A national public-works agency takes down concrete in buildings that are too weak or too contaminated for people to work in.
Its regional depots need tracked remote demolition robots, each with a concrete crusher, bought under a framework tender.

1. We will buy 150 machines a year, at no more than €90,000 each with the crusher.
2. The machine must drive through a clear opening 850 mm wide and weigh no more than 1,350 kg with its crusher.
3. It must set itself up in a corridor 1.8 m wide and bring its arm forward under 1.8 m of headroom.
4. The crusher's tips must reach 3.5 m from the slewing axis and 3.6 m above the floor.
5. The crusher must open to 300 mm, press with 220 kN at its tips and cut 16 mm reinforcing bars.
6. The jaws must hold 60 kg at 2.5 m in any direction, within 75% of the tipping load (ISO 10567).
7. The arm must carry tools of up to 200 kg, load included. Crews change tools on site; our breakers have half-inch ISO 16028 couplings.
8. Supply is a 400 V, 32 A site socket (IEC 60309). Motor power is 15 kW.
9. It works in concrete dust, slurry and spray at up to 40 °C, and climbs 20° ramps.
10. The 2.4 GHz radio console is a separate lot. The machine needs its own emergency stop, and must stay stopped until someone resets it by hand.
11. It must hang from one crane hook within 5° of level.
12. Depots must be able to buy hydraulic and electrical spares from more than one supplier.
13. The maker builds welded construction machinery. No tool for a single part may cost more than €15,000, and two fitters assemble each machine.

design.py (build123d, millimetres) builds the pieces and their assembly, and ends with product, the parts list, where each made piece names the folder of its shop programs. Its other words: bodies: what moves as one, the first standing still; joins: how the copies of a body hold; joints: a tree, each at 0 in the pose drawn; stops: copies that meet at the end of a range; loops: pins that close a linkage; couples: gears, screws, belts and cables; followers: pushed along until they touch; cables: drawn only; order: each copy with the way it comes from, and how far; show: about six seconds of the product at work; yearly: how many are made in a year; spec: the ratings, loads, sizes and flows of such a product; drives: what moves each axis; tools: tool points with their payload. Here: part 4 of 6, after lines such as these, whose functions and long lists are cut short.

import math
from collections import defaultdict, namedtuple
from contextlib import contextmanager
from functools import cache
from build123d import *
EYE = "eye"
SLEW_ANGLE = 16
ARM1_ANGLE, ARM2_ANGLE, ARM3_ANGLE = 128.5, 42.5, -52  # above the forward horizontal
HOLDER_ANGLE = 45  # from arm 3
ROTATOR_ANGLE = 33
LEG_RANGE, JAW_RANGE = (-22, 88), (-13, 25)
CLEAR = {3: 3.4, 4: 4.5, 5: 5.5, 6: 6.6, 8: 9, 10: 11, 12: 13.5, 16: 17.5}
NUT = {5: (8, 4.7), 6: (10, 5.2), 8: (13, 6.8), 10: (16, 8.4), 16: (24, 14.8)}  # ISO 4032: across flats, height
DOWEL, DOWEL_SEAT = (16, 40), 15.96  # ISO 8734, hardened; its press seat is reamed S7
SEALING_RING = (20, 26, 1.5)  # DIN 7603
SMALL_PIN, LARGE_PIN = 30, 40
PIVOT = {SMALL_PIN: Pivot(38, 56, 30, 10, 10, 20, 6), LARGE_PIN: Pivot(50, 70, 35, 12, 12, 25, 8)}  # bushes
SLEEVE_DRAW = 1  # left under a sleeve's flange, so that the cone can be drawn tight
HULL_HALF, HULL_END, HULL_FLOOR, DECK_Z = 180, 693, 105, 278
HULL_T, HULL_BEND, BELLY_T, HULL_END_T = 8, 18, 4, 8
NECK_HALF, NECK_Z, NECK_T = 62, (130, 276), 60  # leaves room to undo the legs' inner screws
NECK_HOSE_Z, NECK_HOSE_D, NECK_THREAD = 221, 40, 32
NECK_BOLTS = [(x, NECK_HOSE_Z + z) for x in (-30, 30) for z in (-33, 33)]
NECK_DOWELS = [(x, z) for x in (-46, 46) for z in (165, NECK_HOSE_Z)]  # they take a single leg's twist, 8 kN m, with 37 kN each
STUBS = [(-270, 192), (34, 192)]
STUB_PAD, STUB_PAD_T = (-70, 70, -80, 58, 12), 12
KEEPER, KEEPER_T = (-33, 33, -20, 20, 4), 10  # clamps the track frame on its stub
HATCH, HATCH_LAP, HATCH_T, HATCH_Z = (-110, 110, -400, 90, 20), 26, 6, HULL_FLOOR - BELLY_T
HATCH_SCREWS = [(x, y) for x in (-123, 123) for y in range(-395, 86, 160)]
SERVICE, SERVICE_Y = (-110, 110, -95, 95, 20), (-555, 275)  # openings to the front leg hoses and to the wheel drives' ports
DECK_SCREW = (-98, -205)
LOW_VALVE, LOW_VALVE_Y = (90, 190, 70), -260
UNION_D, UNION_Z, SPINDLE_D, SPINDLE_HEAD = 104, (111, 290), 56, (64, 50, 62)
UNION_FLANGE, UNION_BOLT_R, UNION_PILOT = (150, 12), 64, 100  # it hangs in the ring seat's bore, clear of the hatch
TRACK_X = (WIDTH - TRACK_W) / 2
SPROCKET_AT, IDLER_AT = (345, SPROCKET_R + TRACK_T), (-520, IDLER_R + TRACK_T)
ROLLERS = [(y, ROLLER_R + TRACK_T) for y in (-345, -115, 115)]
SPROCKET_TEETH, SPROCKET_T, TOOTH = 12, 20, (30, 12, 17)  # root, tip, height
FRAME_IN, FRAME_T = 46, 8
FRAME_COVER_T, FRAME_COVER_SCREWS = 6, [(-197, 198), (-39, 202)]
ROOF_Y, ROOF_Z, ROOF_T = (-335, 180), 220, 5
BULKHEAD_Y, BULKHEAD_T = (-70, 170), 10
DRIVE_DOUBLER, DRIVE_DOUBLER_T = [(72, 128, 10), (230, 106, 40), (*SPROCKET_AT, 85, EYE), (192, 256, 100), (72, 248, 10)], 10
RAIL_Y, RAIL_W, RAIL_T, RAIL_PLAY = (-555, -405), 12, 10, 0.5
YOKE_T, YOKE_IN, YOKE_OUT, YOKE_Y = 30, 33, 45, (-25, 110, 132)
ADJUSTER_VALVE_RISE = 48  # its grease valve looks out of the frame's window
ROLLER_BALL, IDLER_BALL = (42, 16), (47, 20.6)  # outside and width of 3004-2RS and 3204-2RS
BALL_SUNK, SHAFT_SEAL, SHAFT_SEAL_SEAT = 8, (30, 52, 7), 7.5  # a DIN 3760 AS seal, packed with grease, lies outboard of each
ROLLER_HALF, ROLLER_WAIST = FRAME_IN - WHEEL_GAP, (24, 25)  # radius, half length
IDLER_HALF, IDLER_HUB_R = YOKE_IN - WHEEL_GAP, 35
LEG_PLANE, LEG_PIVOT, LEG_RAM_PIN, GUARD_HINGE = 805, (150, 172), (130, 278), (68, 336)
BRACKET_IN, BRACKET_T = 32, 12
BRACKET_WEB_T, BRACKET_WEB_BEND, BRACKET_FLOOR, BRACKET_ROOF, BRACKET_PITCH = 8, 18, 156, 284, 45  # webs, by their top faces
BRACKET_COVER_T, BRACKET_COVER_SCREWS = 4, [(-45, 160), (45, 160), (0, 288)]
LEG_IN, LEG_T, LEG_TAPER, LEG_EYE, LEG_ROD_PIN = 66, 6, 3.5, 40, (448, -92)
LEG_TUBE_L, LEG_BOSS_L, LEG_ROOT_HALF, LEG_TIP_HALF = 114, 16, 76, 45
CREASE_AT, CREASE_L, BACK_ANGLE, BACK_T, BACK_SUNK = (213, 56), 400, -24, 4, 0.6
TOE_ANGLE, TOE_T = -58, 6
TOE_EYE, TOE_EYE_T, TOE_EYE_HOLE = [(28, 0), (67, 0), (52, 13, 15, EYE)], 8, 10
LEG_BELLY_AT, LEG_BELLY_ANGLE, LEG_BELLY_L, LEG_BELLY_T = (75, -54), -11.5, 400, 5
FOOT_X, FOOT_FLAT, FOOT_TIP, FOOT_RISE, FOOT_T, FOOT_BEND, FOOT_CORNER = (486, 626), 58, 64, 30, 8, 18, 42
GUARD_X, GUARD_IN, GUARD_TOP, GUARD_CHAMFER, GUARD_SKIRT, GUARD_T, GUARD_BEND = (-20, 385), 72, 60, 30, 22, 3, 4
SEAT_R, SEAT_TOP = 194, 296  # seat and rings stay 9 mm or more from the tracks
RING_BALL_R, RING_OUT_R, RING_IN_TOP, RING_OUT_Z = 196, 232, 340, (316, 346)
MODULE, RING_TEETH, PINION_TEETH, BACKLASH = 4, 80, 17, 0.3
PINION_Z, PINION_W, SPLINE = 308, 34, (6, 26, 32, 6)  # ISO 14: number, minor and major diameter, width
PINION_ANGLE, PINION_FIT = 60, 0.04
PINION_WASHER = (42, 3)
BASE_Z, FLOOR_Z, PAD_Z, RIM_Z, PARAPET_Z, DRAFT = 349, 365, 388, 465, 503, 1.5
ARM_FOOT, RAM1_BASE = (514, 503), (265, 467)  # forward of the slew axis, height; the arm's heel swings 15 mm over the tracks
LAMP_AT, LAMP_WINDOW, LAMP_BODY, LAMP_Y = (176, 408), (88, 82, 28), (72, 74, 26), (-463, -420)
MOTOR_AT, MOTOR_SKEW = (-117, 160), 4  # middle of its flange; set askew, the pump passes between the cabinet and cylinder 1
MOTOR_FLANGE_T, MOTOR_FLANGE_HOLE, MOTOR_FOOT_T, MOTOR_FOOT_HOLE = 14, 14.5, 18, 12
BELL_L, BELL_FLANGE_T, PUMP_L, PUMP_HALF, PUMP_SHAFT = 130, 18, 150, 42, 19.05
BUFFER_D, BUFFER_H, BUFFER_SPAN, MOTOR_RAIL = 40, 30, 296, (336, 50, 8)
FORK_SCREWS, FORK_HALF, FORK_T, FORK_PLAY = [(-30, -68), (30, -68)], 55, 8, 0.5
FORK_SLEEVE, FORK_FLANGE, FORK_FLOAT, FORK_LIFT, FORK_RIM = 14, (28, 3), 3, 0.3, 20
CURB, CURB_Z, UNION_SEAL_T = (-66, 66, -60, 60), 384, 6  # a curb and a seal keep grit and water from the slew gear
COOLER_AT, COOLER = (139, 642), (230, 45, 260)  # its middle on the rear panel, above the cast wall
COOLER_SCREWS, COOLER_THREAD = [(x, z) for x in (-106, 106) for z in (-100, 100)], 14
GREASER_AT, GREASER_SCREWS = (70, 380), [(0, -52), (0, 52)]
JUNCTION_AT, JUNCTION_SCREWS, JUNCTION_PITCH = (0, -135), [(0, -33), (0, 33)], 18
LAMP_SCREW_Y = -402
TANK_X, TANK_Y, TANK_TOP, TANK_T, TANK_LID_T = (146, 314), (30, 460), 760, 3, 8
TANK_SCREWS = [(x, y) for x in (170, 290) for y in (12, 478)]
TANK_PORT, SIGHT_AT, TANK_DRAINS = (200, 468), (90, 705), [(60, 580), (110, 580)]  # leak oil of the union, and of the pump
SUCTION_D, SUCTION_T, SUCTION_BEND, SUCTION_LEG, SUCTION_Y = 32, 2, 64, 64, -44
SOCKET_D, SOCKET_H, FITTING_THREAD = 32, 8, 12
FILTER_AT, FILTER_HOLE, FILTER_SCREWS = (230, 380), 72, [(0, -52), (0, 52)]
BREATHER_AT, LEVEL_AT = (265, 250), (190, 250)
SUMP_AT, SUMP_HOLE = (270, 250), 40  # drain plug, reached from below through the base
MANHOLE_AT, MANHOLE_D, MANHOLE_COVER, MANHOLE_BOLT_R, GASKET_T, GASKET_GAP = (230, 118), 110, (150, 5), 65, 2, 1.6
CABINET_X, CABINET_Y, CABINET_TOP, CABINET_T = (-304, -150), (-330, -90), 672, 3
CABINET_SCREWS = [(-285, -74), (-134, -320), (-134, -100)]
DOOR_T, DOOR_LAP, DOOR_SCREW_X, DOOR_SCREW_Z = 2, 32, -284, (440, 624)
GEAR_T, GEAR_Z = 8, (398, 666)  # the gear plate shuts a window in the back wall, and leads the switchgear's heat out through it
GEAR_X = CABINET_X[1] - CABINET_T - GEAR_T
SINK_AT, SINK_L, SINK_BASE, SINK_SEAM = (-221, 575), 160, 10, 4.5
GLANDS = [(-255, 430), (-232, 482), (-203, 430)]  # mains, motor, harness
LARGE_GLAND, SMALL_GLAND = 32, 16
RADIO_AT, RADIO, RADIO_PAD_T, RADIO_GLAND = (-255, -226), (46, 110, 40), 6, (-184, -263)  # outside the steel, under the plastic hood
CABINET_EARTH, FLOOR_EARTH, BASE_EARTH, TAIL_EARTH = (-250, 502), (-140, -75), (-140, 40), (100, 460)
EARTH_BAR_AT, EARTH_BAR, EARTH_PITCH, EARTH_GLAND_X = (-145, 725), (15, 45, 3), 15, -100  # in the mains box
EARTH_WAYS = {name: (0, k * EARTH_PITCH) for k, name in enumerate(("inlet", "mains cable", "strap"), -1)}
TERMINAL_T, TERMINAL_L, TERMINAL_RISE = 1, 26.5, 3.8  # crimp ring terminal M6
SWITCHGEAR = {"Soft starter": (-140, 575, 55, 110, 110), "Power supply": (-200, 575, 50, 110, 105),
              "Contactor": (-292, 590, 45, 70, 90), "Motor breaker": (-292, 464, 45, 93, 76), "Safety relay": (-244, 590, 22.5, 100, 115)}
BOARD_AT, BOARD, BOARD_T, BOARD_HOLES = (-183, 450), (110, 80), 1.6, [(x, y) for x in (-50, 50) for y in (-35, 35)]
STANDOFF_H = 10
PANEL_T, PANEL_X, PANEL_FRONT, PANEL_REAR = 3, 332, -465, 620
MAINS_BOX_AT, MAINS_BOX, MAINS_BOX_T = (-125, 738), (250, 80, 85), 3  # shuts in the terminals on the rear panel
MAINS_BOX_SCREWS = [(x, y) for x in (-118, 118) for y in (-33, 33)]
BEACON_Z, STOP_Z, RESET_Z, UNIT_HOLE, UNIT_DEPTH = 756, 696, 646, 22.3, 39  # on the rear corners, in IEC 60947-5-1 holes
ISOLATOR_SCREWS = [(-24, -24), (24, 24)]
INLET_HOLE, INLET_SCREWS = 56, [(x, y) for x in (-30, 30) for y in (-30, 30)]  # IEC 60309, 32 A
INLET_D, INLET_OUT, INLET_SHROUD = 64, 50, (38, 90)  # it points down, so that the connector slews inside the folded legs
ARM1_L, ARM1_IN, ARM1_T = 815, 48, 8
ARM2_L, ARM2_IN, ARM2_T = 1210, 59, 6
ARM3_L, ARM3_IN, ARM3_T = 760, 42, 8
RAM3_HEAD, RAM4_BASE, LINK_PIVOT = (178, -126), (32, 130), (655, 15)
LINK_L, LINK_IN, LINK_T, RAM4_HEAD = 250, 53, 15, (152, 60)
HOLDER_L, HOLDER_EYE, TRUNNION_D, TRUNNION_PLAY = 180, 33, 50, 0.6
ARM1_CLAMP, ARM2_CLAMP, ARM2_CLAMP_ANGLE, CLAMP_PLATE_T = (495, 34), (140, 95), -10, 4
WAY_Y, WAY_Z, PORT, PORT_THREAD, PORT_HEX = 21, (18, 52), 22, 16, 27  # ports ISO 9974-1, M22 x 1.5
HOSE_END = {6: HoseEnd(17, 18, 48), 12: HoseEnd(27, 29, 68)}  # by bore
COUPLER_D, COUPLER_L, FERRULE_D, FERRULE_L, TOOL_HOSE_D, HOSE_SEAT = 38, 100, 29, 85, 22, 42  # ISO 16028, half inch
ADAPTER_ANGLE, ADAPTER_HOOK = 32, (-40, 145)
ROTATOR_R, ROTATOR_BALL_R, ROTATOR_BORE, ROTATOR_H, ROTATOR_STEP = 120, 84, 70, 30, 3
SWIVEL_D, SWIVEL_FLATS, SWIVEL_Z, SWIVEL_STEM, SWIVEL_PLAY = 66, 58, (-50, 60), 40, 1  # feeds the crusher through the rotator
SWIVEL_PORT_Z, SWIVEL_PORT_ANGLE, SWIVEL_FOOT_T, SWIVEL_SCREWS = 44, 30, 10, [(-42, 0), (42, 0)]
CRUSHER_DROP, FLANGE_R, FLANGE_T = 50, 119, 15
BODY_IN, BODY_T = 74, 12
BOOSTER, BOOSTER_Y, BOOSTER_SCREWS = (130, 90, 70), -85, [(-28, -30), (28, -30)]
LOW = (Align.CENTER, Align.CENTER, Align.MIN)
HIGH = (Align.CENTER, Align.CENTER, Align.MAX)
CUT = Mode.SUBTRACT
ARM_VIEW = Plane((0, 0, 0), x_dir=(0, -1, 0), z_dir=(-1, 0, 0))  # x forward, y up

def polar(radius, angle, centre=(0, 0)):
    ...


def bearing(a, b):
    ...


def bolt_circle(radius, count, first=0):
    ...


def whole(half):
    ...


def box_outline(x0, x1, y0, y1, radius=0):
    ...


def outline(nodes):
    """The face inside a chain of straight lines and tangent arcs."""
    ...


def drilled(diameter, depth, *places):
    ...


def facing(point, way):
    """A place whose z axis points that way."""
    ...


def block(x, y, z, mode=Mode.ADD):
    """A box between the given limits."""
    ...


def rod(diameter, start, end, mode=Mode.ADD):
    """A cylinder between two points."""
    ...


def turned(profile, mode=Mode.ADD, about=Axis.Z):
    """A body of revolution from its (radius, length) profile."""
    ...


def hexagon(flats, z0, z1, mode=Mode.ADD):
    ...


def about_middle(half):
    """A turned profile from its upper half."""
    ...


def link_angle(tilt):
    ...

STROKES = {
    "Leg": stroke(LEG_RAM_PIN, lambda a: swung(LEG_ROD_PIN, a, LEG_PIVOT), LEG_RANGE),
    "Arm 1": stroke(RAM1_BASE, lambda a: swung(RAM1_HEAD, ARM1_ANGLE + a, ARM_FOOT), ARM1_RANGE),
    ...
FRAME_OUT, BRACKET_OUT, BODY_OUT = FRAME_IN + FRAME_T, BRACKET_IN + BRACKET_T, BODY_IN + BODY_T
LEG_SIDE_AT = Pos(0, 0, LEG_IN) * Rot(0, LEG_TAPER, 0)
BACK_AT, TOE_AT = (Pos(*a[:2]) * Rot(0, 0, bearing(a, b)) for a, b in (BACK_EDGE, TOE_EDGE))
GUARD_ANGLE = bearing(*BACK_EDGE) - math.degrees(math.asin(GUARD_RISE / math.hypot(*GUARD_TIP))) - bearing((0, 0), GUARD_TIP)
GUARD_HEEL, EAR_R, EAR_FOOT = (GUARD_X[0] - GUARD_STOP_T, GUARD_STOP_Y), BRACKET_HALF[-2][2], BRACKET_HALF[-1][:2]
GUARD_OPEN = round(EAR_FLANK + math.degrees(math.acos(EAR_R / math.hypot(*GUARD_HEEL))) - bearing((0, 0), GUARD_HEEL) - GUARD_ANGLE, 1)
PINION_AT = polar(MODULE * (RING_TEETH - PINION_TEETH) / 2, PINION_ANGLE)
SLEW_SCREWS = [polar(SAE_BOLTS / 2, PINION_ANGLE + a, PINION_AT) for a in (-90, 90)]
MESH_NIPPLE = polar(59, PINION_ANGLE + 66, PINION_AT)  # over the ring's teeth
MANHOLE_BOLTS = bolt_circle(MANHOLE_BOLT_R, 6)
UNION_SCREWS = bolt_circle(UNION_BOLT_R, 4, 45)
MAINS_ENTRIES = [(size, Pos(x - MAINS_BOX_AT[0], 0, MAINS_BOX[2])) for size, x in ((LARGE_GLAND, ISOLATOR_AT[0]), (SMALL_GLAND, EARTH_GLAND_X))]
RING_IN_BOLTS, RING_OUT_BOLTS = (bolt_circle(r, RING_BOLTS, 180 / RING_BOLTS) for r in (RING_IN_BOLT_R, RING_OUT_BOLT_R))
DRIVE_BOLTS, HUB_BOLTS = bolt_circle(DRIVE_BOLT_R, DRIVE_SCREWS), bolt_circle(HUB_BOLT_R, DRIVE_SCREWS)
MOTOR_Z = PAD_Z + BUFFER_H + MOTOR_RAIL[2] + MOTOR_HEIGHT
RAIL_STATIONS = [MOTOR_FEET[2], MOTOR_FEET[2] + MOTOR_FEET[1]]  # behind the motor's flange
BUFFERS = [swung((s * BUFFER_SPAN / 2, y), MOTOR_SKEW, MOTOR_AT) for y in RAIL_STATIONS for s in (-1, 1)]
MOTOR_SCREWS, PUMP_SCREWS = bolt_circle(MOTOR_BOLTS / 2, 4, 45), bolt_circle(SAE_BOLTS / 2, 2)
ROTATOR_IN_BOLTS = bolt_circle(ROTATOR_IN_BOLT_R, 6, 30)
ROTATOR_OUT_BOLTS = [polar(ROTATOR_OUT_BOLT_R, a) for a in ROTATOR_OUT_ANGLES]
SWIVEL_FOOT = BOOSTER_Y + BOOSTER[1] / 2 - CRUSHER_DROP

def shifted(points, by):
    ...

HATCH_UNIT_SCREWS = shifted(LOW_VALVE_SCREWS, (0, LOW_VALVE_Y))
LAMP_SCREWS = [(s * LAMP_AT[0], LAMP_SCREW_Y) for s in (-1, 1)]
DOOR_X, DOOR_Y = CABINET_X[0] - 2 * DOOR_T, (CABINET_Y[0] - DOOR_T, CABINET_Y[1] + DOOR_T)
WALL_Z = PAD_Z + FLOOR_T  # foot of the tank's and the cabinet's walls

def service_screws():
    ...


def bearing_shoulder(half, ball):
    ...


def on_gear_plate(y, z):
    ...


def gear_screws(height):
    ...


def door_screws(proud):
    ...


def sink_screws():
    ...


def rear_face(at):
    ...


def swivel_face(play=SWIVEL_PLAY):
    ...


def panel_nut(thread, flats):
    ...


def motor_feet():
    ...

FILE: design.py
def make_hose_end(bore):
    """Stud coupling, with the hose's union nut and ferrule."""
    end = HOSE_END[bore]
    with BuildPart() as fitting:
        Cylinder(PORT / 2, FITTING_THREAD, align=HIGH)
        hexagon(PORT_HEX, 0, 9)
        rod(end.nut - 3, (0, 0, 0), (0, 0, end.length))
        hexagon(end.nut, 11, 23)
        rod(end.ferrule, (0, 0, 26), (0, 0, end.length))
        drilled(bore, end.length + FITTING_THREAD, (0, 0, end.length))
    return fitting.part


def make_grease_pump():
    with BuildPart() as pump:
        block((-30, 30), (-66, 66), (0, 5))
        block((-30, 30), (-36, 36), (0, 70))
        turned([(0, 70), (29, 70), (29, 230, 8), (0, 230)])
        drilled(CLEAR[8], 5, *((*p, 5) for p in GREASER_SCREWS))
    return pump.part


def junction_sockets():
    return [((k - 2.5) * JUNCTION_PITCH, y) for y in (-11, 11) for k in range(6)]


def make_junction_box():
    with BuildPart() as unit:
        block((-20, 20), (-43, 43), (0, 5))
        block((-54, 54), (-22, 22), (0, 30))
        for p in junction_sockets():
            rod(14, (*p, 30), (*p, 40))  # M12 sockets, A-coded
        drilled(CLEAR[8], 5, *((*p, 5) for p in JUNCTION_SCREWS))
    return unit.part


def flanged_case(width, height, depth):
    with BuildPart() as unit:
        Box(width, height + 24, 4, align=LOW)
        Box(width, height, depth - 15, align=LOW)
        Box(width, height - 36, depth, align=LOW)
        drilled(CLEAR[4], 4, *((*p, 4) for p in gear_screws(height)))
    return unit.part


def make_switchgear(name):
    return flanged_case(*SWITCHGEAR[name][2:])


def make_radio_receiver():
    return flanged_case(*RADIO)


def make_lamp():
    """Its origin is under its foot's screw."""
    front, back = (y - LAMP_SCREW_Y for y in LAMP_Y)
    width, height, radius = LAMP_BODY
    with BuildPart() as lamp:
        with BuildSketch(Plane.XZ.offset(-back)):
            with Locations((0, LAMP_AT[1] - PAD_Z)):
                RectangleRounded(width, height, radius)
        extrude(amount=back - front)
        block((-14, 14), (back, 13), (0, 5))
        drilled(CLEAR[8], 5, (0, 0, 5))
    return lamp.part


def make_lamp_lens():
    width, height, radius = LAMP_BODY
    with BuildPart() as lens:
        with BuildSketch():
            RectangleRounded(width - 10, height - 6, radius)
        extrude(amount=6)
        fillet(lens.edges().group_by(Axis.Z)[-1], 4)
        with Locations((0, 0, 6)), GridLocations(14, 16, 3, 3):  # one optic over each diode
            Cone(5, 3, 1, align=LOW)
    return lens.part


def make_mains_inlet():
    """Its flange lies on z = 0, and its shroud opens toward -y."""
    r, (root, mouth) = INLET_D / 2, INLET_SHROUD
    with BuildPart() as inlet:
        extrude(outline(box_outline(-37.5, 37.5, -37.5, 37.5, 6)), 4)
        turned([(0, -30), (INLET_HOLE / 2 - 1, -30), (INLET_HOLE / 2 - 1, 0), (r, 0), (r, INLET_OUT + r, 6), (0, INLET_OUT + r)])
        rod(INLET_D - 16, (0, 0, INLET_OUT), (0, -root, INLET_OUT))
        rod(INLET_D, (0, -root, INLET_OUT), (0, -mouth, INLET_OUT))
        rod(INLET_D - 6, (0, -root - 8, INLET_OUT), (0, -mouth, INLET_OUT), CUT)
        for x, z in shifted(bolt_circle(15, 5, 90), (0, INLET_OUT)):
            rod(6, (x, -root, z), (x, 6 - mouth, z))
        drilled(CLEAR[5], 4, *((*p, 4) for p in INLET_SCREWS))
    return inlet.part


def make_mains_box():
    """Its open side, which has a gasket, lies on z = 0."""
    with BuildPart() as box:
        Box(*MAINS_BOX, align=LOW)
        Box(MAINS_BOX[0] - 2 * MAINS_BOX_T, MAINS_BOX[1] - 2 * MAINS_BOX_T, MAINS_BOX[2] - MAINS_BOX_T, align=LOW, mode=CUT)
        with Locations(*MAINS_BOX_SCREWS):
            Box(12, 12, MAINS_BOX[2], align=LOW)
        drilled(5, 10, *(facing((*p, 0), (0, 0, -1)) for p in MAINS_BOX_SCREWS))
        for size, place in MAINS_ENTRIES:
            drilled(size + 0.4, MAINS_BOX_T, place)
    return box.part


def panel_unit(head):
    """A sealed unit with an M22 neck: its lead leaves its back, and its head has that profile."""
    with BuildPart() as unit:
        turned([(0, -UNIT_DEPTH), (10, -UNIT_DEPTH), (10, -13), (11, -13), (11, 0), *head])
    return unit.part


def make_stop_button():
    return panel_unit([(14.75, 0), (14.75, 11), (9, 11), (9, 20), (20, 20), (20, 39, 10), (0, 39)])


def make_reset_button():
    return panel_unit([(14.75, 0), (14.75, 11, 1), (12, 11), (12, 9), (0, 9)])


def make_beacon():
    return panel_unit([(25, 0), (25, 8), (23, 8), (23, 32, 18), (0, 32)])


def make_horn():
    return panel_unit([(26, 0), (26, 30, 3), (20, 30), (6, 12), (0, 12)])


def make_stop_nut():
    return panel_nut(22, 27)


def make_isolator():
    with BuildPart() as switch:
        Box(58, 58, 48, align=HIGH)
        drilled(4, 12, *((*p, 0) for p in ISOLATOR_SCREWS))
    return switch.part


def make_isolator_handle():
    with BuildPart() as handle:
        Box(64, 64, 6, align=LOW)
        Cylinder(19, 14, align=LOW)
        Box(10, 44, 34, align=LOW)
        Cylinder(3, PANEL_T, align=HIGH)
        drilled(CLEAR[4], 6, *((*p, 6) for p in ISOLATOR_SCREWS))
    return handle.part


def make_coupler():
    """Flat-face coupling, mated, with the ferrules of both hoses."""
    half, r, f = COUPLER_L / 2, COUPLER_D / 2, FERRULE_D / 2
    with BuildPart() as coupler:
        turned(about_middle([(r, half - 6), (f - 2, half), (f - 2, half + 34), (f, half + 36), (f, half + FERRULE_L), (0, half + FERRULE_L)]))
        for s in (-1, 1):
            hexagon(30, s * (half + 17) - 9, s * (half + 17) + 9)
        drilled(TOOL_HOSE_D, HOSE_SEAT, *(facing((0, 0, s * (half + FERRULE_L)), (0, 0, s)) for s in (-1, 1)))
    return coupler.part


def make_rotator_inner_ring():
    r, race = ROTATOR_BALL_R, -ROTATOR_H / 2 - ROTATOR_STEP
    with BuildPart() as ring:
        turned([(ROTATOR_BORE / 2, -ROTATOR_H), (r, -ROTATOR_H), (r, race - 6), (r + 6, race), (r, race + 6), (r, 0), (ROTATOR_BORE / 2, 0)])
        drilled(16, ROTATOR_H, *((*p, 0) for p in ROTATOR_IN_BOLTS))
    return ring.part


def make_rotator_outer_ring():
    r, race = ROTATOR_BALL_R + 0.1, -ROTATOR_H / 2
    with BuildPart() as ring:
        turned([(r, -ROTATOR_H), (ROTATOR_R, -ROTATOR_H), (ROTATOR_R, 0), (r, 0), (r, race + 6), (r + 6, race), (r, race - 6)])
        drilled(10, ROTATOR_H - 4, *(facing((*p, -ROTATOR_H), (0, 0, -1)) for p in ROTATOR_OUT_BOLTS))
    return ring.part


def make_swivel_case():
    (low, top), r = SWIVEL_Z, SWIVEL_STEM / 2 + 0.05
    with BuildPart() as case:
        extrude(Pos(0, 0, low) * swivel_face(0), top - low)
        turned([(0, low), (r, low), (r, 9.9), (r + 4, 9.9), (r + 4, 20.1), (0, 20.1)], CUT)
    return case.part


def make_swivel_stem():
    """Its foot seals on the booster's ports."""
    r = SWIVEL_STEM / 2
    with BuildPart() as stem:
        turned([(0, SWIVEL_FOOT), (r, SWIVEL_FOOT), (r, 10), (r + 4, 10), (r + 4, 20), (0, 20)])
        foot = [node for p in SWIVEL_SCREWS for node in ((*p, 10, EYE), (0, 0, r + 8, EYE))]
        extrude(Plane.XY.offset(SWIVEL_FOOT) * outline(foot), SWIVEL_FOOT_T)
        drilled(CLEAR[8], SWIVEL_FOOT_T, *((*p, SWIVEL_FOOT + SWIVEL_FOOT_T) for p in SWIVEL_SCREWS))
    return stem.part


def make_booster():
    top = BOOSTER[1] / 2
    with BuildPart() as booster:
        Box(*BOOSTER, align=LOW)
        rod(56, (-BOOSTER[0] / 2, 0, BOOSTER[2] + 20), (BOOSTER[0] / 2, 0, BOOSTER[2] + 20))
        block((-55, 55), (top - 22, top), (0, BODY_IN + 30))  # port face
        drilled(8, 16, *(facing((x, top, BODY_IN), (0, 1, 0)) for x, _ in SWIVEL_SCREWS))
        drilled(8, 16, *(facing((*p, 0), (0, 0, -1)) for p in BOOSTER_SCREWS))
    return booster.part


X, Y, Z = Vector(1, 0, 0), Vector(0, 1, 0), Vector(0, 0, 1)
FLIP = Rot(180, 0, 0)
WORLD = Location()
TURRET = Rot(0, 0, SLEW_ANGLE)
ARM_PLANE = TURRET * Location(ARM_VIEW)
ARM1 = ARM_PLANE * Pos(*ARM_FOOT) * Rot(0, 0, ARM1_ANGLE)
ARM2 = ARM1 * Pos(ARM1_L, 0) * Rot(0, 0, ARM2_ANGLE - ARM1_ANGLE)
ARM2_CLAMP_AT = ARM2 * Pos(*ARM2_CLAMP) * Rot(0, 0, ARM2_CLAMP_ANGLE)
ARM3 = ARM2 * Pos(ARM2_L, 0) * Rot(0, 0, ARM3_ANGLE - ARM2_ANGLE)
LINK = ARM3 * Pos(*LINK_PIVOT) * Rot(0, 0, link_angle(0))
HOLDER = ARM3 * Pos(ARM3_L, 0) * Rot(0, 0, HOLDER_ANGLE)
ADAPTER = HOLDER * Rot(0, 0, ADAPTER_ANGLE) * Pos(*ADAPTER_HOOK).inverse()
TOOL = ADAPTER * Location(ARM_VIEW).inverse()
ROTATOR = TOOL * Rot(0, 0, ROTATOR_ANGLE)
CRUSHER = ROTATOR * Pos(0, 0, -CRUSHER_DROP) * Location(Plane.XZ)
POWER_UNIT = TURRET * Pos(*MOTOR_AT) * Rot(0, 0, MOTOR_SKEW)
MOTOR = POWER_UNIT * Pos(0, 0, MOTOR_Z) * Location(Plane.XZ)
PANEL_EARTH = TURRET * rear_face(EARTH_BAR_AT) * Rot(0, 180, 0) * Pos(0, 0, PANEL_T + NUT[6][1])
EARTHS = {"gear plate": TURRET * on_gear_plate(*CABINET_EARTH) * Pos(0, 0, NUT[6][1]) * Rot(0, 0, -90),
          "cabinet floor": TURRET * Pos(*FLOOR_EARTH, WALL_Z + NUT[6][1]) * Rot(0, 0, 90),
          "base": TURRET * Pos(*BASE_EARTH, PAD_Z) * Rot(0, 0, -90),
          "tail": TURRET * Pos(*TAIL_EARTH, PAD_Z) * Rot(0, 0, 180),
          **{name: PANEL_EARTH * Pos(*at, EARTH_BAR[2]) for name, at in EARTH_WAYS.items()}}
SIDES = {"left": 1, "right": -1}
ENDS = {end: Rot(0, 0, a) * Pos(0, -LEG_PLANE, 0) * Location(Plane.XZ) for end, a in (("front", 0), ("rear", 180))}
LEGS = {f"{end} {side}": ENDS[end] * Rot(0, 0 if (s > 0) == (end == "front") else 180, 0) for end in ENDS for side, s in SIDES.items()}
JAWS = {side: CRUSHER * Rot(0, 90 - 90 * s, 0) for side, s in SIDES.items()}


def point(frame, *at):
    return [round(v, 4) for v in (frame * Pos(*at or (0, 0, 0))).position]


def way(frame, direction=Z):
    return (frame * Pos(direction)).position - frame.position

def aimed(frame, target):
    """The frame turned about its z axis until x points at the target."""
    return frame * Rot(0, 0, bearing((0, 0), tuple((frame.inverse() * target).position)))


PUSH = aimed(LINK * Pos(LINK_L, 0), HOLDER * Pos(HOLDER_L, 0))

# ======== Putting it together: each call places copies, and notes their body, their joins and their step
PLACES, BODIES = defaultdict(list), defaultdict(list)
JOINS, JOINTS, LOOPS, COUPLES, FOLLOWERS, STOPS, DRIVES, STEPS = [], [], [], [], [], [], [], [[]]
BARRELS, RODS = {}, {}


def fit(piece, body, *places, come=None, travel=300, step=None, **joins):
    """Copies of a piece; each comes in along its own z axis unless told otherwise."""
    names = []
    for place in places:
        PLACES[piece].append(place)
        names.append(name := f"{piece}-{len(PLACES[piece])}")
        BODIES[body].append(name)
        JOINS.extend([name, other, kind] for kind, others in joins.items() for other in others)
        move = step or {"from": [round(v, 6) for v in come or way(place)], "travel": travel}
        if len(names) > 1 and STEPS[-1][-1].get("from") == move.get("from"):
            STEPS[-1][-1]["put"].append(name)
        else:
            STEPS[-1].append({"put": [name], **move})
    return names


def with_it(piece, body, place):
    """A further part of the bought unit that was fitted last."""
    names = fit(piece, body, place)
    STEPS[-1].pop()
    STEPS[-1][-1]["put"] += names
    return names


@contextmanager
def group(name, come=Z, travel=400, step=None):
    """What is fitted inside is built aside, and then goes in as one."""
    STEPS.append([])
    yield
    steps = STEPS.pop()
    STEPS[-1] += [{"group": name, "steps": steps}, {"put": ["@" + name], **(step or {"from": list(come), "travel": travel})}]


def path(frame, *moves):
    return {"path": [list(way(frame, move)) for move in moves]}


def hinge(name, on, frame, limits=None, **more):
    JOINTS.append({"name": name, "type": "hinge", "on": on, "moves": name, "at": point(frame), "axis": list(way(frame)),
                   **({"range": list(limits)} if limits else {}), **more})


def drive(joint, by, rated, peak, speed, brake=True):
    # A cylinder's torque changes with its lever: rated is its least in the working direction, at an end of the stroke.
    # Its brake is the oil that its valve shuts in
    DRIVES.append({"joint": joint, "by": by, "rated": rated, "peak": peak, "speed": speed, "brake": brake})


def both_faces(frame, half):
    """Two places, that far to each side of a frame and looking outward."""
    return [frame * Pos(0, 0, half), frame * FLIP * Pos(0, 0, half)]


def at_each(frame, points, z):
    return [frame * Pos(x, y, z) for x, y in points]


def bushes(frame, body, diameter, length, tube):
    fit(f"Bush {diameter}", body, *both_faces(frame, length / 2), travel=80, press=tube)
    fit("Grease nipple", body, frame * facing((PIVOT[diameter].tube / 2, 0, 0), X), travel=30)


def bosses(frame, body, diameter, half, plates):
    for place, side in zip(both_faces(frame, half), plates):
        fit(f"Boss {diameter}", body, place, weld=[side])


def nearest(kind, place):
    """The copy of that kind of piece which lies next to a place."""
    return min(((at.position - place.position).length, f"{piece}-{k}") for piece in PLACES if piece.startswith(kind)
               for k, at in enumerate(PLACES[piece], 1))[1]


def pinned(frame, body, diameter, half, lug, step=None):
    """An expanding pin: each screw draws a slit sleeve up its cone until it grips the lug."""
    fit(f"Pin {diameter}x{2 * half}", body, frame, step=step)
    for place in both_faces(frame, half + SLEEVE_DRAW):
        # The sleeve is only tapped in: the cone makes the press, and it comes loose with the screw
        fit(f"Pin sleeve {diameter}", body, place, travel=60, press=[nearest(lug, place)])
    fit(f"Bolt M{PIVOT[diameter].screw}x{PIVOT[diameter].screw_l}", body, *both_faces(frame, half + SLEEVE_DRAW + PIVOT[diameter].flange), travel=60)


def cylinder(kind, name, on, base, moves, head, **how):
    """A cylinder between two pins: the barrel swings on one link, and the rod's pin closes the loop on the other."""
    length, (closed, opened) = (head.position - base.position).length, STROKES[kind]
    BARRELS[name] = aimed(base, head)
    RODS[name] = BARRELS[name] * Pos(length, 0)
    hinge(f"{name} barrel", on, base)
    JOINTS.append({"name": f"{name} rod", "type": "slide", "on": f"{name} barrel", "moves": f"{name} rod", "at": point(head),
                   "axis": list(way(BARRELS[name], X)), "range": [round(closed - length, 2), round(opened - length, 2)]})
    LOOPS.append({"between": [f"{name} rod", moves], "at": point(head), "axis": list(way(head))})
    return fit(f"{kind} barrel", f"{name} barrel", BARRELS[name], **how) + with_it(f"{kind} rod", f"{name} rod", RODS[name])


def on_bearings(wheel, frame, hub, half, ball, axle_name, kind):
    """Axle, ball bearings, sleeves and seals of a roller or an idler."""
    shaft = fit(axle_name, "chassis", frame)
    for place in both_faces(frame, bearing_shoulder(half, ball)):
        fit(f"{kind} outer ring", wheel, place, press=hub)
        JOINS.append(with_it(f"{kind} inner ring", "chassis", place) + shaft + ["press"])
    fit("Seal sleeve", "chassis", *both_faces(frame, half - BALL_SUNK))
    fit("Shaft seal", wheel, *both_faces(frame, half - SHAFT_SEAL_SEAT), press=hub)
    hinge(wheel, "chassis", frame)


def build_hull():
    """Nuts are projection-welded; all other welds of the machine are MAG seams."""
    hull = fit("Hull", "chassis", Location(Plane.XZ))
    for s in SIDES.values():
        for at in STUBS:
            middle = s * (HULL_HALF - HULL_T - STUB_PAD_T / 2)
            doubler = fit("Stub pad", "chassis", Location(Plane.YZ.offset(middle - STUB_PAD_T / 2)) * Pos(*at), come=-Z, weld=hull)
            fit("Stub", "chassis", facing((s * HULL_HALF, *at), s * X), weld=hull + doubler)
    fit("Ring seat", "chassis", Pos(0, 0, DECK_Z), weld=hull)
    with group("belly", -Z):
        belly = fit("Belly", "chassis", Pos(0, 0, HATCH_Z), weld=hull)
        fit("Nut M8", "chassis", *at_each(WORLD, HATCH_SCREWS + service_screws(), HULL_FLOOR), weld=belly)
    for frame in ENDS.values():
        end = fit("Hull end", "chassis", frame * Pos(0, 0, HULL_END - LEG_PLANE), weld=hull + belly)
        neck = fit("Neck", "chassis", frame * Pos(0, 0, -BRACKET_OUT - NECK_T), weld=end)
        fit("Dowel", "chassis", *at_each(frame, NECK_DOWELS, -BRACKET_IN - DOWEL[1]), press=neck)
    fit("Union case", "chassis", Pos(0, 0, UNION_Z[0]), come=-Z, travel=400)
    with_it("Union spindle", "turret", TURRET * Pos(0, 0, UNION_Z[0]))
    fit("Cap screw M8x25", "chassis", *(p * FLIP for p in at_each(WORLD, UNION_SCREWS, DECK_Z - UNION_FLANGE[1])))
    with group("hatch", -Z):
        fit("Hatch", "chassis", Pos(0, 0, HATCH_Z - HATCH_T))
        fit("Chassis valve", "chassis", Pos(0, LOW_VALVE_Y, HATCH_Z))
        fit("Bolt M8x20", "chassis", *(p * FLIP for p in at_each(WORLD, HATCH_UNIT_SCREWS, HATCH_Z - HATCH_T)))
    fit("Bolt M8x20", "chassis", *(p * FLIP for p in at_each(WORLD, HATCH_SCREWS, HATCH_Z - HATCH_T)))
    fit("Service cover", "chassis", *(Pos(0, y, HATCH_Z - BELLY_T) for y in SERVICE_Y), come=-Z)
    fit("Bolt M8x16", "chassis", *(p * FLIP for p in at_each(WORLD, service_screws(), HATCH_Z - BELLY_T)))
    fit("Bolt M8x16", "chassis", Pos(*DECK_SCREW, DECK_Z))


def build_track(side, s):
    out, middle = s * X, Pos(s * TRACK_X, 0, 0)
    upright = lambda offset, t: middle * Pos(s * (offset + t / 2) - t / 2, 0, 0) * Location(Plane.YZ)
    outward = lambda at, offset, sense=1: middle * facing((s * offset, *at), sense * out)
    wheel = lambda at: middle * Location(Plane.YZ) * Pos(*at)
    final = wheel(SPROCKET_AT) * Rot(90 - 90 * s, 0, 0)
    with group(f"{side} track unit", out):
        roof = fit("Frame roof", "chassis", middle * Pos(0, 0, ROOF_Z))
        bulkhead = fit("Bulkhead", "chassis", *(middle * Location(Plane.XZ.offset(-y - BULKHEAD_T)) for y in BULKHEAD_Y), come=-Z, weld=roof)
        for piece, sense in (("Frame inner", -1), ("Frame outer", 1)):
            with group(f"{side} {piece.lower()}", sense * out):
                wall = fit(piece, "chassis", upright(FRAME_IN if sense > 0 else -FRAME_OUT, FRAME_T), weld=roof + bulkhead)
                heights = (IDLER_AT[1] - YOKE_T / 2 - RAIL_T - RAIL_PLAY, IDLER_AT[1] + YOKE_T / 2 + RAIL_PLAY)
                fit("Rail", "chassis", *(middle * Pos(s * sense * (FRAME_IN - RAIL_W / 2), 0, z) for z in heights), come=-sense * out, weld=wall)
                if sense < 0:
                    fit("Drive doubler", "chassis", upright(-FRAME_OUT - DRIVE_DOUBLER_T, DRIVE_DOUBLER_T), come=-out, weld=wall)
        with group(f"{side} idler unit", -Y):
            hub = fit("Idler hub", f"{side} idler", wheel(IDLER_AT))
            turning = {f"{side} idler": fit("Idler", f"{side} idler", wheel(IDLER_AT) * Pos(0, 0, -SPROCKET_T / 2), weld=hub)}
            on_bearings(f"{side} idler", wheel(IDLER_AT), hub, IDLER_HALF, IDLER_BALL, "Idler axle", "Idler bearing")
            fit("Yoke", "chassis", middle * Pos(0, *IDLER_AT), come=Y)
            fit("Sunk screw M10x30", "chassis", *both_faces(wheel(IDLER_AT), YOKE_OUT))
            back, valve = (0, IDLER_AT[0] + YOKE_Y[2], IDLER_AT[1]), polar(1, ADJUSTER_VALVE_RISE)
            fit("Track adjuster", "chassis", middle * Location(Plane(back, x_dir=(s * valve[0], 0, valve[1]), z_dir=Y)))
        fit("Nut M16", "chassis", middle * facing((0, BULKHEAD_Y[0] + BULKHEAD_T, IDLER_AT[1]), Y), step=path(WORLD, 40 * Y, -200 * Z))
        for k, at in enumerate(ROLLERS, 1):
            with group(f"{side} roller {k}", -Z):
                roller = fit("Roller", f"{side} roller {k}", wheel(at))
                on_bearings(f"{side} roller {k}", wheel(at), roller, ROLLER_HALF, ROLLER_BALL, "Roller axle", "Bearing")
            fit("Bolt M10x25", "chassis", *both_faces(wheel(at), FRAME_OUT))
            turning[f"{side} roller {k}"] = roller
        unit = fit("Wheel drive", "chassis", final) + with_it("Wheel hub", f"{side} track", final)
        fit("Bolt M10x30", "chassis", *(p * FLIP for p in at_each(final, DRIVE_BOLTS, -FRAME_OUT - DRIVE_DOUBLER_T)))
        sprocket = fit("Sprocket", f"{side} track", final * Pos(0, 0, -SPROCKET_T / 2))
        fit("Cap screw M10x35", f"{side} track", *at_each(final, HUB_BOLTS, SPROCKET_T / 2))
        track = fit("Track", "chassis", wheel((0, 0)), step={"in_place": "wound"})  # endless, and levered on with the idler run back
    fit("Keeper", "chassis", *at_each(upright(FRAME_OUT, KEEPER_T), STUBS, 0), come=out)
    fit("Bolt M16x35", "chassis", *(outward(p, FRAME_OUT + KEEPER_T) for p in STUBS))
    fit("Frame cover", "chassis", upright(FRAME_OUT, FRAME_COVER_T), come=out)
    fit("Bolt M8x16", "chassis", *(outward(p, FRAME_OUT + FRAME_COVER_T) for p in FRAME_COVER_SCREWS))
    hinge(f"{side} track", "chassis", wheel(SPROCKET_AT))
    drive(f"{side} track", unit, 600, 800, 350)
    COUPLES.extend({"follows": joint, "drive": f"{side} track", "between": rim + sprocket, "belt": track[0]} for joint, rim in turning.items())


def build_leg(name, frame, bracket, guarded):
    leg, body = frame * Pos(*LEG_PIVOT), f"{name} leg"
    head = leg * Pos(*LEG_ROD_PIN)
    ram = cylinder("Leg", name, "chassis", frame * Pos(*LEG_RAM_PIN), body, head, come=Z, travel=400)
    pinned(frame * Pos(*LEG_RAM_PIN), "chassis", SMALL_PIN, BRACKET_OUT, ("Bracket back", "Bracket face"))
    with group(body, way(leg, polar(1, BACK_ANGLE)), 700):
        belly = fit("Leg belly", body, leg * Pos(*LEG_BELLY_AT) * Rot(0, 0, LEG_BELLY_ANGLE) * Rot(-90, 0, 0))
        sides = fit("Leg side A", body, leg * LEG_SIDE_AT, weld=belly)
        sides += fit("Leg side B", body, leg * Pos(0, 0, -LEG_IN) * Rot(0, 180 - LEG_TAPER, 0), weld=belly)
        for pivot, half in ((leg, LEG_ROOT_HALF), (head, LEG_TIP_HALF)):
            for place, side in zip(both_faces(pivot, half - LEG_BOSS_L), sides):
                fit("Leg boss", body, place, weld=[side])
        fit("Leg back", body, leg * BACK_AT * Pos(0, -BACK_T - BACK_SUNK) * Rot(-90, 0, 0), weld=sides)
        toe = fit("Leg toe", body, leg * TOE_AT * Rot(-90, 0, 0), weld=sides)
        fit("Toe eye", body, leg * TOE_AT * Pos(0, TOE_T, -TOE_EYE_T / 2), come=way(leg * TOE_AT, Y), weld=toe)
        fit("Foot", body, leg * Pos(FOOT_X[0], -LEG_PIVOT[1]) * Rot(0, 90, 0), come=-Z, weld=sides)
    pinned(leg, body, SMALL_PIN, LEG_ROOT_HALF, "Leg boss")
    pinned(head, body, SMALL_PIN, LEG_TIP_HALF, "Leg boss")
    hinge(body, "chassis", leg, LEG_RANGE)
    drive(body, ram, 3300, 6400, 28)
    if guarded:
        pivot = frame * Pos(*GUARD_HINGE)
        place = pivot * Rot(0, 0, GUARD_ANGLE) * Rot(0, 90, 0)
        with group(f"{name} guard", travel=300):
            guard = fit("Leg guard", f"{name} guard", place)
            stop = fit("Guard stop", f"{name} guard", place * Pos(0, 0, GUARD_HEEL[0]), come=-way(place), weld=guard)
        fit("Guard stud", "chassis", *both_faces(pivot, BRACKET_OUT))
        fit("Bolt M10x45", "chassis", *both_faces(pivot, GUARD_IN + GUARD_T + 3.5))
        hinge(f"{name} guard", "chassis", pivot, (-20, GUARD_OPEN))
        STOPS.append({"joint": f"{name} guard", "at": GUARD_OPEN, "between": stop + bracket})
        FOLLOWERS.append({"joint": f"{name} guard", "between": guard + sides[:1], "toward": -1})


def build_outriggers(end, frame):
    with group(f"{end} outriggers", way(frame)):
        plates = fit("Bracket back", "chassis", frame * Pos(0, 0, -BRACKET_OUT))
        pivots = [p * Rot(0, 0, -90) for p in at_each(frame, whole([LEG_PIVOT]), 0)]
        tubes = fit(f"Tube 30x{LEG_TUBE_L}", "chassis", *pivots, weld=plates)
        floor = fit("Bracket floor", "chassis", frame * Pos(0, BRACKET_FLOOR) * Rot(90, 0, 0), come=way(frame), weld=plates + tubes)
        roof = fit("Bracket roof", "chassis", frame, weld=plates + tubes)
        fit("Bracket face", "chassis", frame * Pos(0, 0, BRACKET_IN), weld=tubes + floor + roof)
        fit("Hose grommet", "chassis", frame * facing((0, BRACKET_ROOF, 0), Y), press=roof)
        for pivot, tube in zip(pivots, tubes):
            bushes(pivot, "chassis", SMALL_PIN, LEG_TUBE_L, [tube])
        for side in SIDES:
            build_leg(f"{end} {side}", LEGS[f"{end} {side}"], plates, guarded=end == "rear")
    fit("Cap screw M16x40", "chassis", *at_each(frame, NECK_BOLTS, -BRACKET_IN))
    fit("Hose grommet", "chassis", frame * Pos(0, NECK_HOSE_Z, -BRACKET_IN), press=plates)
    fit("Bracket cover", "chassis", frame * Pos(0, 0, BRACKET_OUT))
    fit("Button screw M6x12", "chassis", *at_each(frame, BRACKET_COVER_SCREWS, BRACKET_OUT + BRACKET_COVER_T))


def build_slew():
    mesh = Rot(0, 0, SLEW_ANGLE + PINION_ANGLE)
    ring = fit("Slew inner ring", "chassis", Pos(0, 0, SEAT_TOP))
    with_it("Slew outer ring", "turret", TURRET * Pos(0, 0, RING_OUT_Z[0]))
    fit("Cap screw M12x45", "chassis", *at_each(WORLD, RING_IN_BOLTS, RING_IN_TOP - 14))
    fit("Turret base", "turret", TURRET)
    fit("Cap screw M12x45", "turret", *at_each(TURRET, RING_OUT_BOLTS, FLOOR_Z - 1))
    axis = Pos(*point(TURRET, *PINION_AT))
    shaft = axis * mesh * Rot(0, 0, -(SLEW_ANGLE + PINION_ANGLE) * RING_TEETH / PINION_TEETH)
    with group("slew drive"):
        motor = fit("Slew motor", "turret", axis * mesh * Rot(0, 0, -90) * Pos(0, 0, PAD_Z)) + with_it("Slew shaft", "slew pinion",
                                                                                                       shaft * Pos(0, 0, PAD_Z))
        pinion = fit("Slew pinion", "slew pinion", shaft * Pos(0, 0, PINION_Z), come=-Z)
        fit("Pinion washer", "slew pinion", shaft * Pos(0, 0, PINION_Z) * FLIP)
        fit("Bolt M8x16", "slew pinion", shaft * Pos(0, 0, PINION_Z - PINION_WASHER[1]) * FLIP)
    fit("Cap screw M10x35", "turret", *at_each(TURRET, SLEW_SCREWS, PAD_Z + 14))
    fit("Grease nipple", "turret", TURRET * Pos(*MESH_NIPPLE, PAD_Z))
    with group("union fork"):
        fork = fit("Union fork", "turret", TURRET * Pos(0, 0, PAD_Z))
        fit("Union seal", "turret", TURRET * Pos(0, 0, PAD_Z - UNION_SEAL_T), come=-Z, glue=fork)
    fit("Fork sleeve", "turret", *at_each(TURRET, FORK_SCREWS, PAD_Z))
    fit("Cap screw M8x25", "turret", *at_each(TURRET, FORK_SCREWS, PAD_Z + FORK_T + FORK_LIFT + FORK_FLANGE[1]))
    hinge("turret", "chassis", WORLD)
    hinge("slew pinion", "turret", axis * Pos(0, 0, PAD_Z))
    COUPLES.append({"follows": "slew pinion", "drive": "turret", "ratio": -RING_TEETH / PINION_TEETH, "between": pinion + ring})
    drive("turret", motor, 2000, 2500, 36)


def on_pads(piece, at, screws, foot):
    """A unit that is screwed down on the base's pads."""
    names = fit(piece, "turret", TURRET * Pos(*at, PAD_Z), travel=500)
    fit("Cap screw M8x25", "turret", *at_each(TURRET, shifted(screws, at), PAD_Z + foot), travel=500)
    return names


def build_power_unit():
    rails = [POWER_UNIT * Pos(0, y, PAD_Z + BUFFER_H) for y in RAIL_STATIONS]
    fit("Buffer", "turret", *at_each(TURRET, BUFFERS, PAD_Z))
    with group("power unit", step=path(TURRET, (0, 0, 200), (-30, 0, 0), (0, 0, 400))):  # it is lowered beside the eye of cylinder 1
        motor = fit("Motor", "turret", MOTOR) + with_it("Motor rotor", "pump drive", MOTOR)
        fit("Coupling", "pump drive", MOTOR, press=motor[1:])
        fit("Bell housing", "turret", MOTOR)
        for x, y in MOTOR_SCREWS:
            fit("Bolt M12x30", "turret", MOTOR * Pos(x, y, -MOTOR_FLANGE_T) * FLIP, step=path(MOTOR, (0, 0, -35), (x, y, 0)))
        fit("Pump", "turret", MOTOR * Pos(0, 0, BELL_L))
        with_it("Pump shaft", "pump drive", MOTOR * Pos(0, 0, BELL_L))
        fit("Cap screw M10x30", "turret", *at_each(MOTOR, PUMP_SCREWS, BELL_L + 14))
        fit("Motor rail", "turret", *rails, come=-Z)
        for x, y, z in motor_feet():
            fit("Bolt M10x40", "turret", MOTOR * facing((x, y - MOTOR_RAIL[2], z), -Y))
            fit("Lock nut M10", "turret", MOTOR * facing((x, y + MOTOR_FOOT_T, z), Y), step=path(MOTOR, (0, 15, 0), (x, 0, 0)))
    fit("Bolt M8x16", "turret", *at_each(TURRET, BUFFERS, PAD_Z + BUFFER_H + MOTOR_RAIL[2]), travel=400)
    hinge("pump drive", "turret", MOTOR)
    drive("pump drive", motor, 49, 120, 17400, brake=False)


def build_tank():
    lid_top = TANK_TOP + TANK_LID_T
    with group("tank", travel=500):
        floor = fit("Tank floor", "turret", TURRET * Pos(0, 0, PAD_Z))
        front = fit("Tank front", "turret", TURRET, travel=500, weld=floor)
        fit("Suction pipe", "turret", TURRET * Pos(TANK_PORT[0], SUCTION_Y, TANK_PORT[1]), come=way(TURRET, -Y), weld=front)
        rear = fit("Tank rear", "turret", TURRET, travel=500, weld=floor + front)
        lid = fit("Tank lid", "turret", TURRET * Pos(0, 0, TANK_TOP), weld=front + rear)
        ports = [("Sight glass", facing((TANK_X[0], *SIGHT_AT), -X), rear),  # it is read through the hood's slot
                 ("Breather", Pos(*BREATHER_AT, lid_top), lid), ("Level switch", Pos(*LEVEL_AT, lid_top), lid),
                 ("Plug M20", facing((*SUMP_AT, PAD_Z), -Z), floor), *(("Drain stud", facing((TANK_X[0], *p), -X), rear) for p in TANK_DRAINS)]
        for _, place, wall in ports:
            fit("Tank socket", "turret", TURRET * place, weld=wall)
        for piece, place, _ in ports:
            fit("Sealing ring", "turret", TURRET * place * Pos(0, 0, SOCKET_H))
            fit(piece, "turret", TURRET * place * Pos(0, 0, SOCKET_H + SEALING_RING[2]))
        fit("Return filter", "turret", TURRET * Pos(*FILTER_AT, lid_top))
        fit("Bolt M8x20", "turret", *at_each(TURRET, shifted(FILTER_SCREWS, FILTER_AT), lid_top + 10))
        manhole = TURRET * Pos(*MANHOLE_AT, lid_top)
        fit("Tank gasket", "turret", manhole)
        fit("Cleaning cover", "turret", manhole * Pos(0, 0, GASKET_GAP))
        fit("Bolt M6x16", "turret", *at_each(manhole, MANHOLE_BOLTS, GASKET_GAP + MANHOLE_COVER[1]))
    fit("Cap screw M8x25", "turret", *at_each(TURRET, TANK_SCREWS, WALL_Z), travel=500)


def earth_screw(place, length=8):
    """A screw of its own for an earth wire, on a face that is masked against paint."""
    fit("Earth terminal", "turret", place)
    fit(f"Bolt M6x{length}", "turret", place * Pos(0, 0, TERMINAL_T))


def glands(frame, entries, wall):
    for size, place in entries:
        fit(f"Gland M{size}", "turret", frame * place)
        fit(f"Gland nut M{size}", "turret", frame * place * FLIP * Pos(0, 0, wall), travel=60)


def build_cabinet():
    radio = TURRET * Pos(*RADIO_AT, CABINET_TOP + CABINET_T)
    with group("cabinet", travel=500):
        walls = fit("Cabinet", "turret", TURRET)
        gear = fit("Gear plate", "turret", TURRET * Location(Plane.YZ.offset(GEAR_X)), come=Z, weld=walls)
        fit("Dome nut M5", "turret", *(TURRET * p * FLIP for p in door_screws(-CABINET_T)), travel=60, weld=walls)
        frame = fit("Door frame", "turret", TURRET * Location(Plane.YZ.offset(CABINET_X[0])), come=Z, weld=walls)
        floor = fit("Cabinet floor", "turret", TURRET * Pos(0, 0, PAD_Z), come=-Z, weld=walls + frame)
        roof = fit("Cabinet roof", "turret", TURRET * Pos(0, 0, CABINET_TOP), weld=walls + frame)
        fit("Radio pad", "turret", radio, weld=roof)
        for name, sheet in (("gear plate", gear), ("cabinet floor", floor)):
            fit("Nut M6", "turret", EARTHS[name] * Pos(0, 0, -NUT[6][1]), weld=sheet)
        entries = [(LARGE_GLAND, facing((x, CABINET_Y[1], z), Y)) for x, z in GLANDS] + [(SMALL_GLAND, Pos(*RADIO_GLAND, CABINET_TOP + CABINET_T))]
        glands(TURRET, entries, CABINET_T)
        for name in ("gear plate", "cabinet floor"):
            earth_screw(EARTHS[name])
        board = TURRET * on_gear_plate(*BOARD_AT)
        fit("Standoff", "turret", *at_each(board, BOARD_HOLES, 0))
        fit("Controller board", "turret", board * Pos(0, 0, STANDOFF_H))
        fit("Cap screw M3x6", "turret", *at_each(board, BOARD_HOLES, STANDOFF_H + BOARD_T))
        units = [(piece, TURRET * on_gear_plate(y, z), height) for piece, (y, z, _, height, _) in SWITCHGEAR.items()]
        for piece, place, height in units + [("Radio receiver", radio * Pos(0, 0, RADIO_PAD_T), RADIO[1])]:
            fit(piece, "turret", place)
            fit("Cap screw M4x8", "turret", *at_each(place, gear_screws(height), 4))
        sink = TURRET * Pos(GEAR_X + GEAR_T, *SINK_AT) * Rot(0, 0, -90)
        fit("Heat sink", "turret", sink, come=way(TURRET, X))
        fit("Cap screw M4x16", "turret", *(sink * p for p in sink_screws()))
    fit("Cap screw M8x25", "turret", *at_each(TURRET, CABINET_SCREWS, WALL_Z), travel=500)
    earth_screw(EARTHS["base"], 12)
    with group("cabinet door", step=path(TURRET, (-5, 0, 0), (0, 0, 400))):
        door = fit("Cabinet door", "turret", TURRET)
        fit("Door seal", "turret", TURRET * Location(Plane.YZ.offset(DOOR_X + DOOR_T)), glue=door)
    fit("Button screw M5x10", "turret", *(TURRET * p for p in door_screws(DOOR_T)), travel=40)

def build_floor_units():
    on_pads("Junction box", JUNCTION_AT, JUNCTION_SCREWS, 5)
    on_pads("Grease pump", GREASER_AT, GREASER_SCREWS, 5)
    for x, y in LAMP_SCREWS:
        fit("Lamp", "turret", TURRET * Pos(x, y, PAD_Z), come=way(TURRET, -Y))
        with_it("Lamp lens", "turret", TURRET * Pos(x, LAMP_Y[0], LAMP_AT[1]) * Location(Plane.XZ))
    fit("Cap screw M8x25", "turret", *at_each(TURRET, LAMP_SCREWS, PAD_Z + 5))


def build_cooler():
    """It hangs on the rear panel, so that all its air leaves by the grille."""
    core = TURRET * Pos(COOLER_AT[0], PANEL_REAR - PANEL_T - COOLER[1] / 2, COOLER_AT[1])
    fan = core * Pos(0, -COOLER[1] / 2 - 22, 0) * Location(Plane.XZ)
    cooler = fit("Cooler", "turret", core, come=way(TURRET, -Y)) + with_it("Fan", "fan", fan)
    fit("Bolt M8x16", "turret", *at_each(TURRET * rear_face(COOLER_AT), COOLER_SCREWS, 0))
    hinge("fan", "turret", fan)
    drive("fan", cooler, 0.2, 0.4, 18000, brake=False)


def arm_box(frame, body, half_in, half_out, sides, webs, tubes, lugs):
    """A welded box: its webs between two sides, tubes through both, and bosses on the lugs. Bushes go in after boring."""
    left = fit(sides[0], body, frame * Pos(0, 0, -half_out))
    plates = [name for piece, place in webs for name in fit(piece, body, frame * place, come=way(frame), weld=left)]
    right = fit(sides[1], body, frame * Pos(0, 0, half_in), weld=plates)
    names = [fit(f"Tube {diameter}x{length}", body, frame * at, weld=left + right) for at, diameter, length in tubes]
    for at, diameter in lugs:
        bosses(frame * Pos(*at), body, diameter, half_out, right + left)
    for (at, diameter, length), tube in zip(tubes, names):
        bushes(frame * at, body, diameter, length, tube)
    return plates
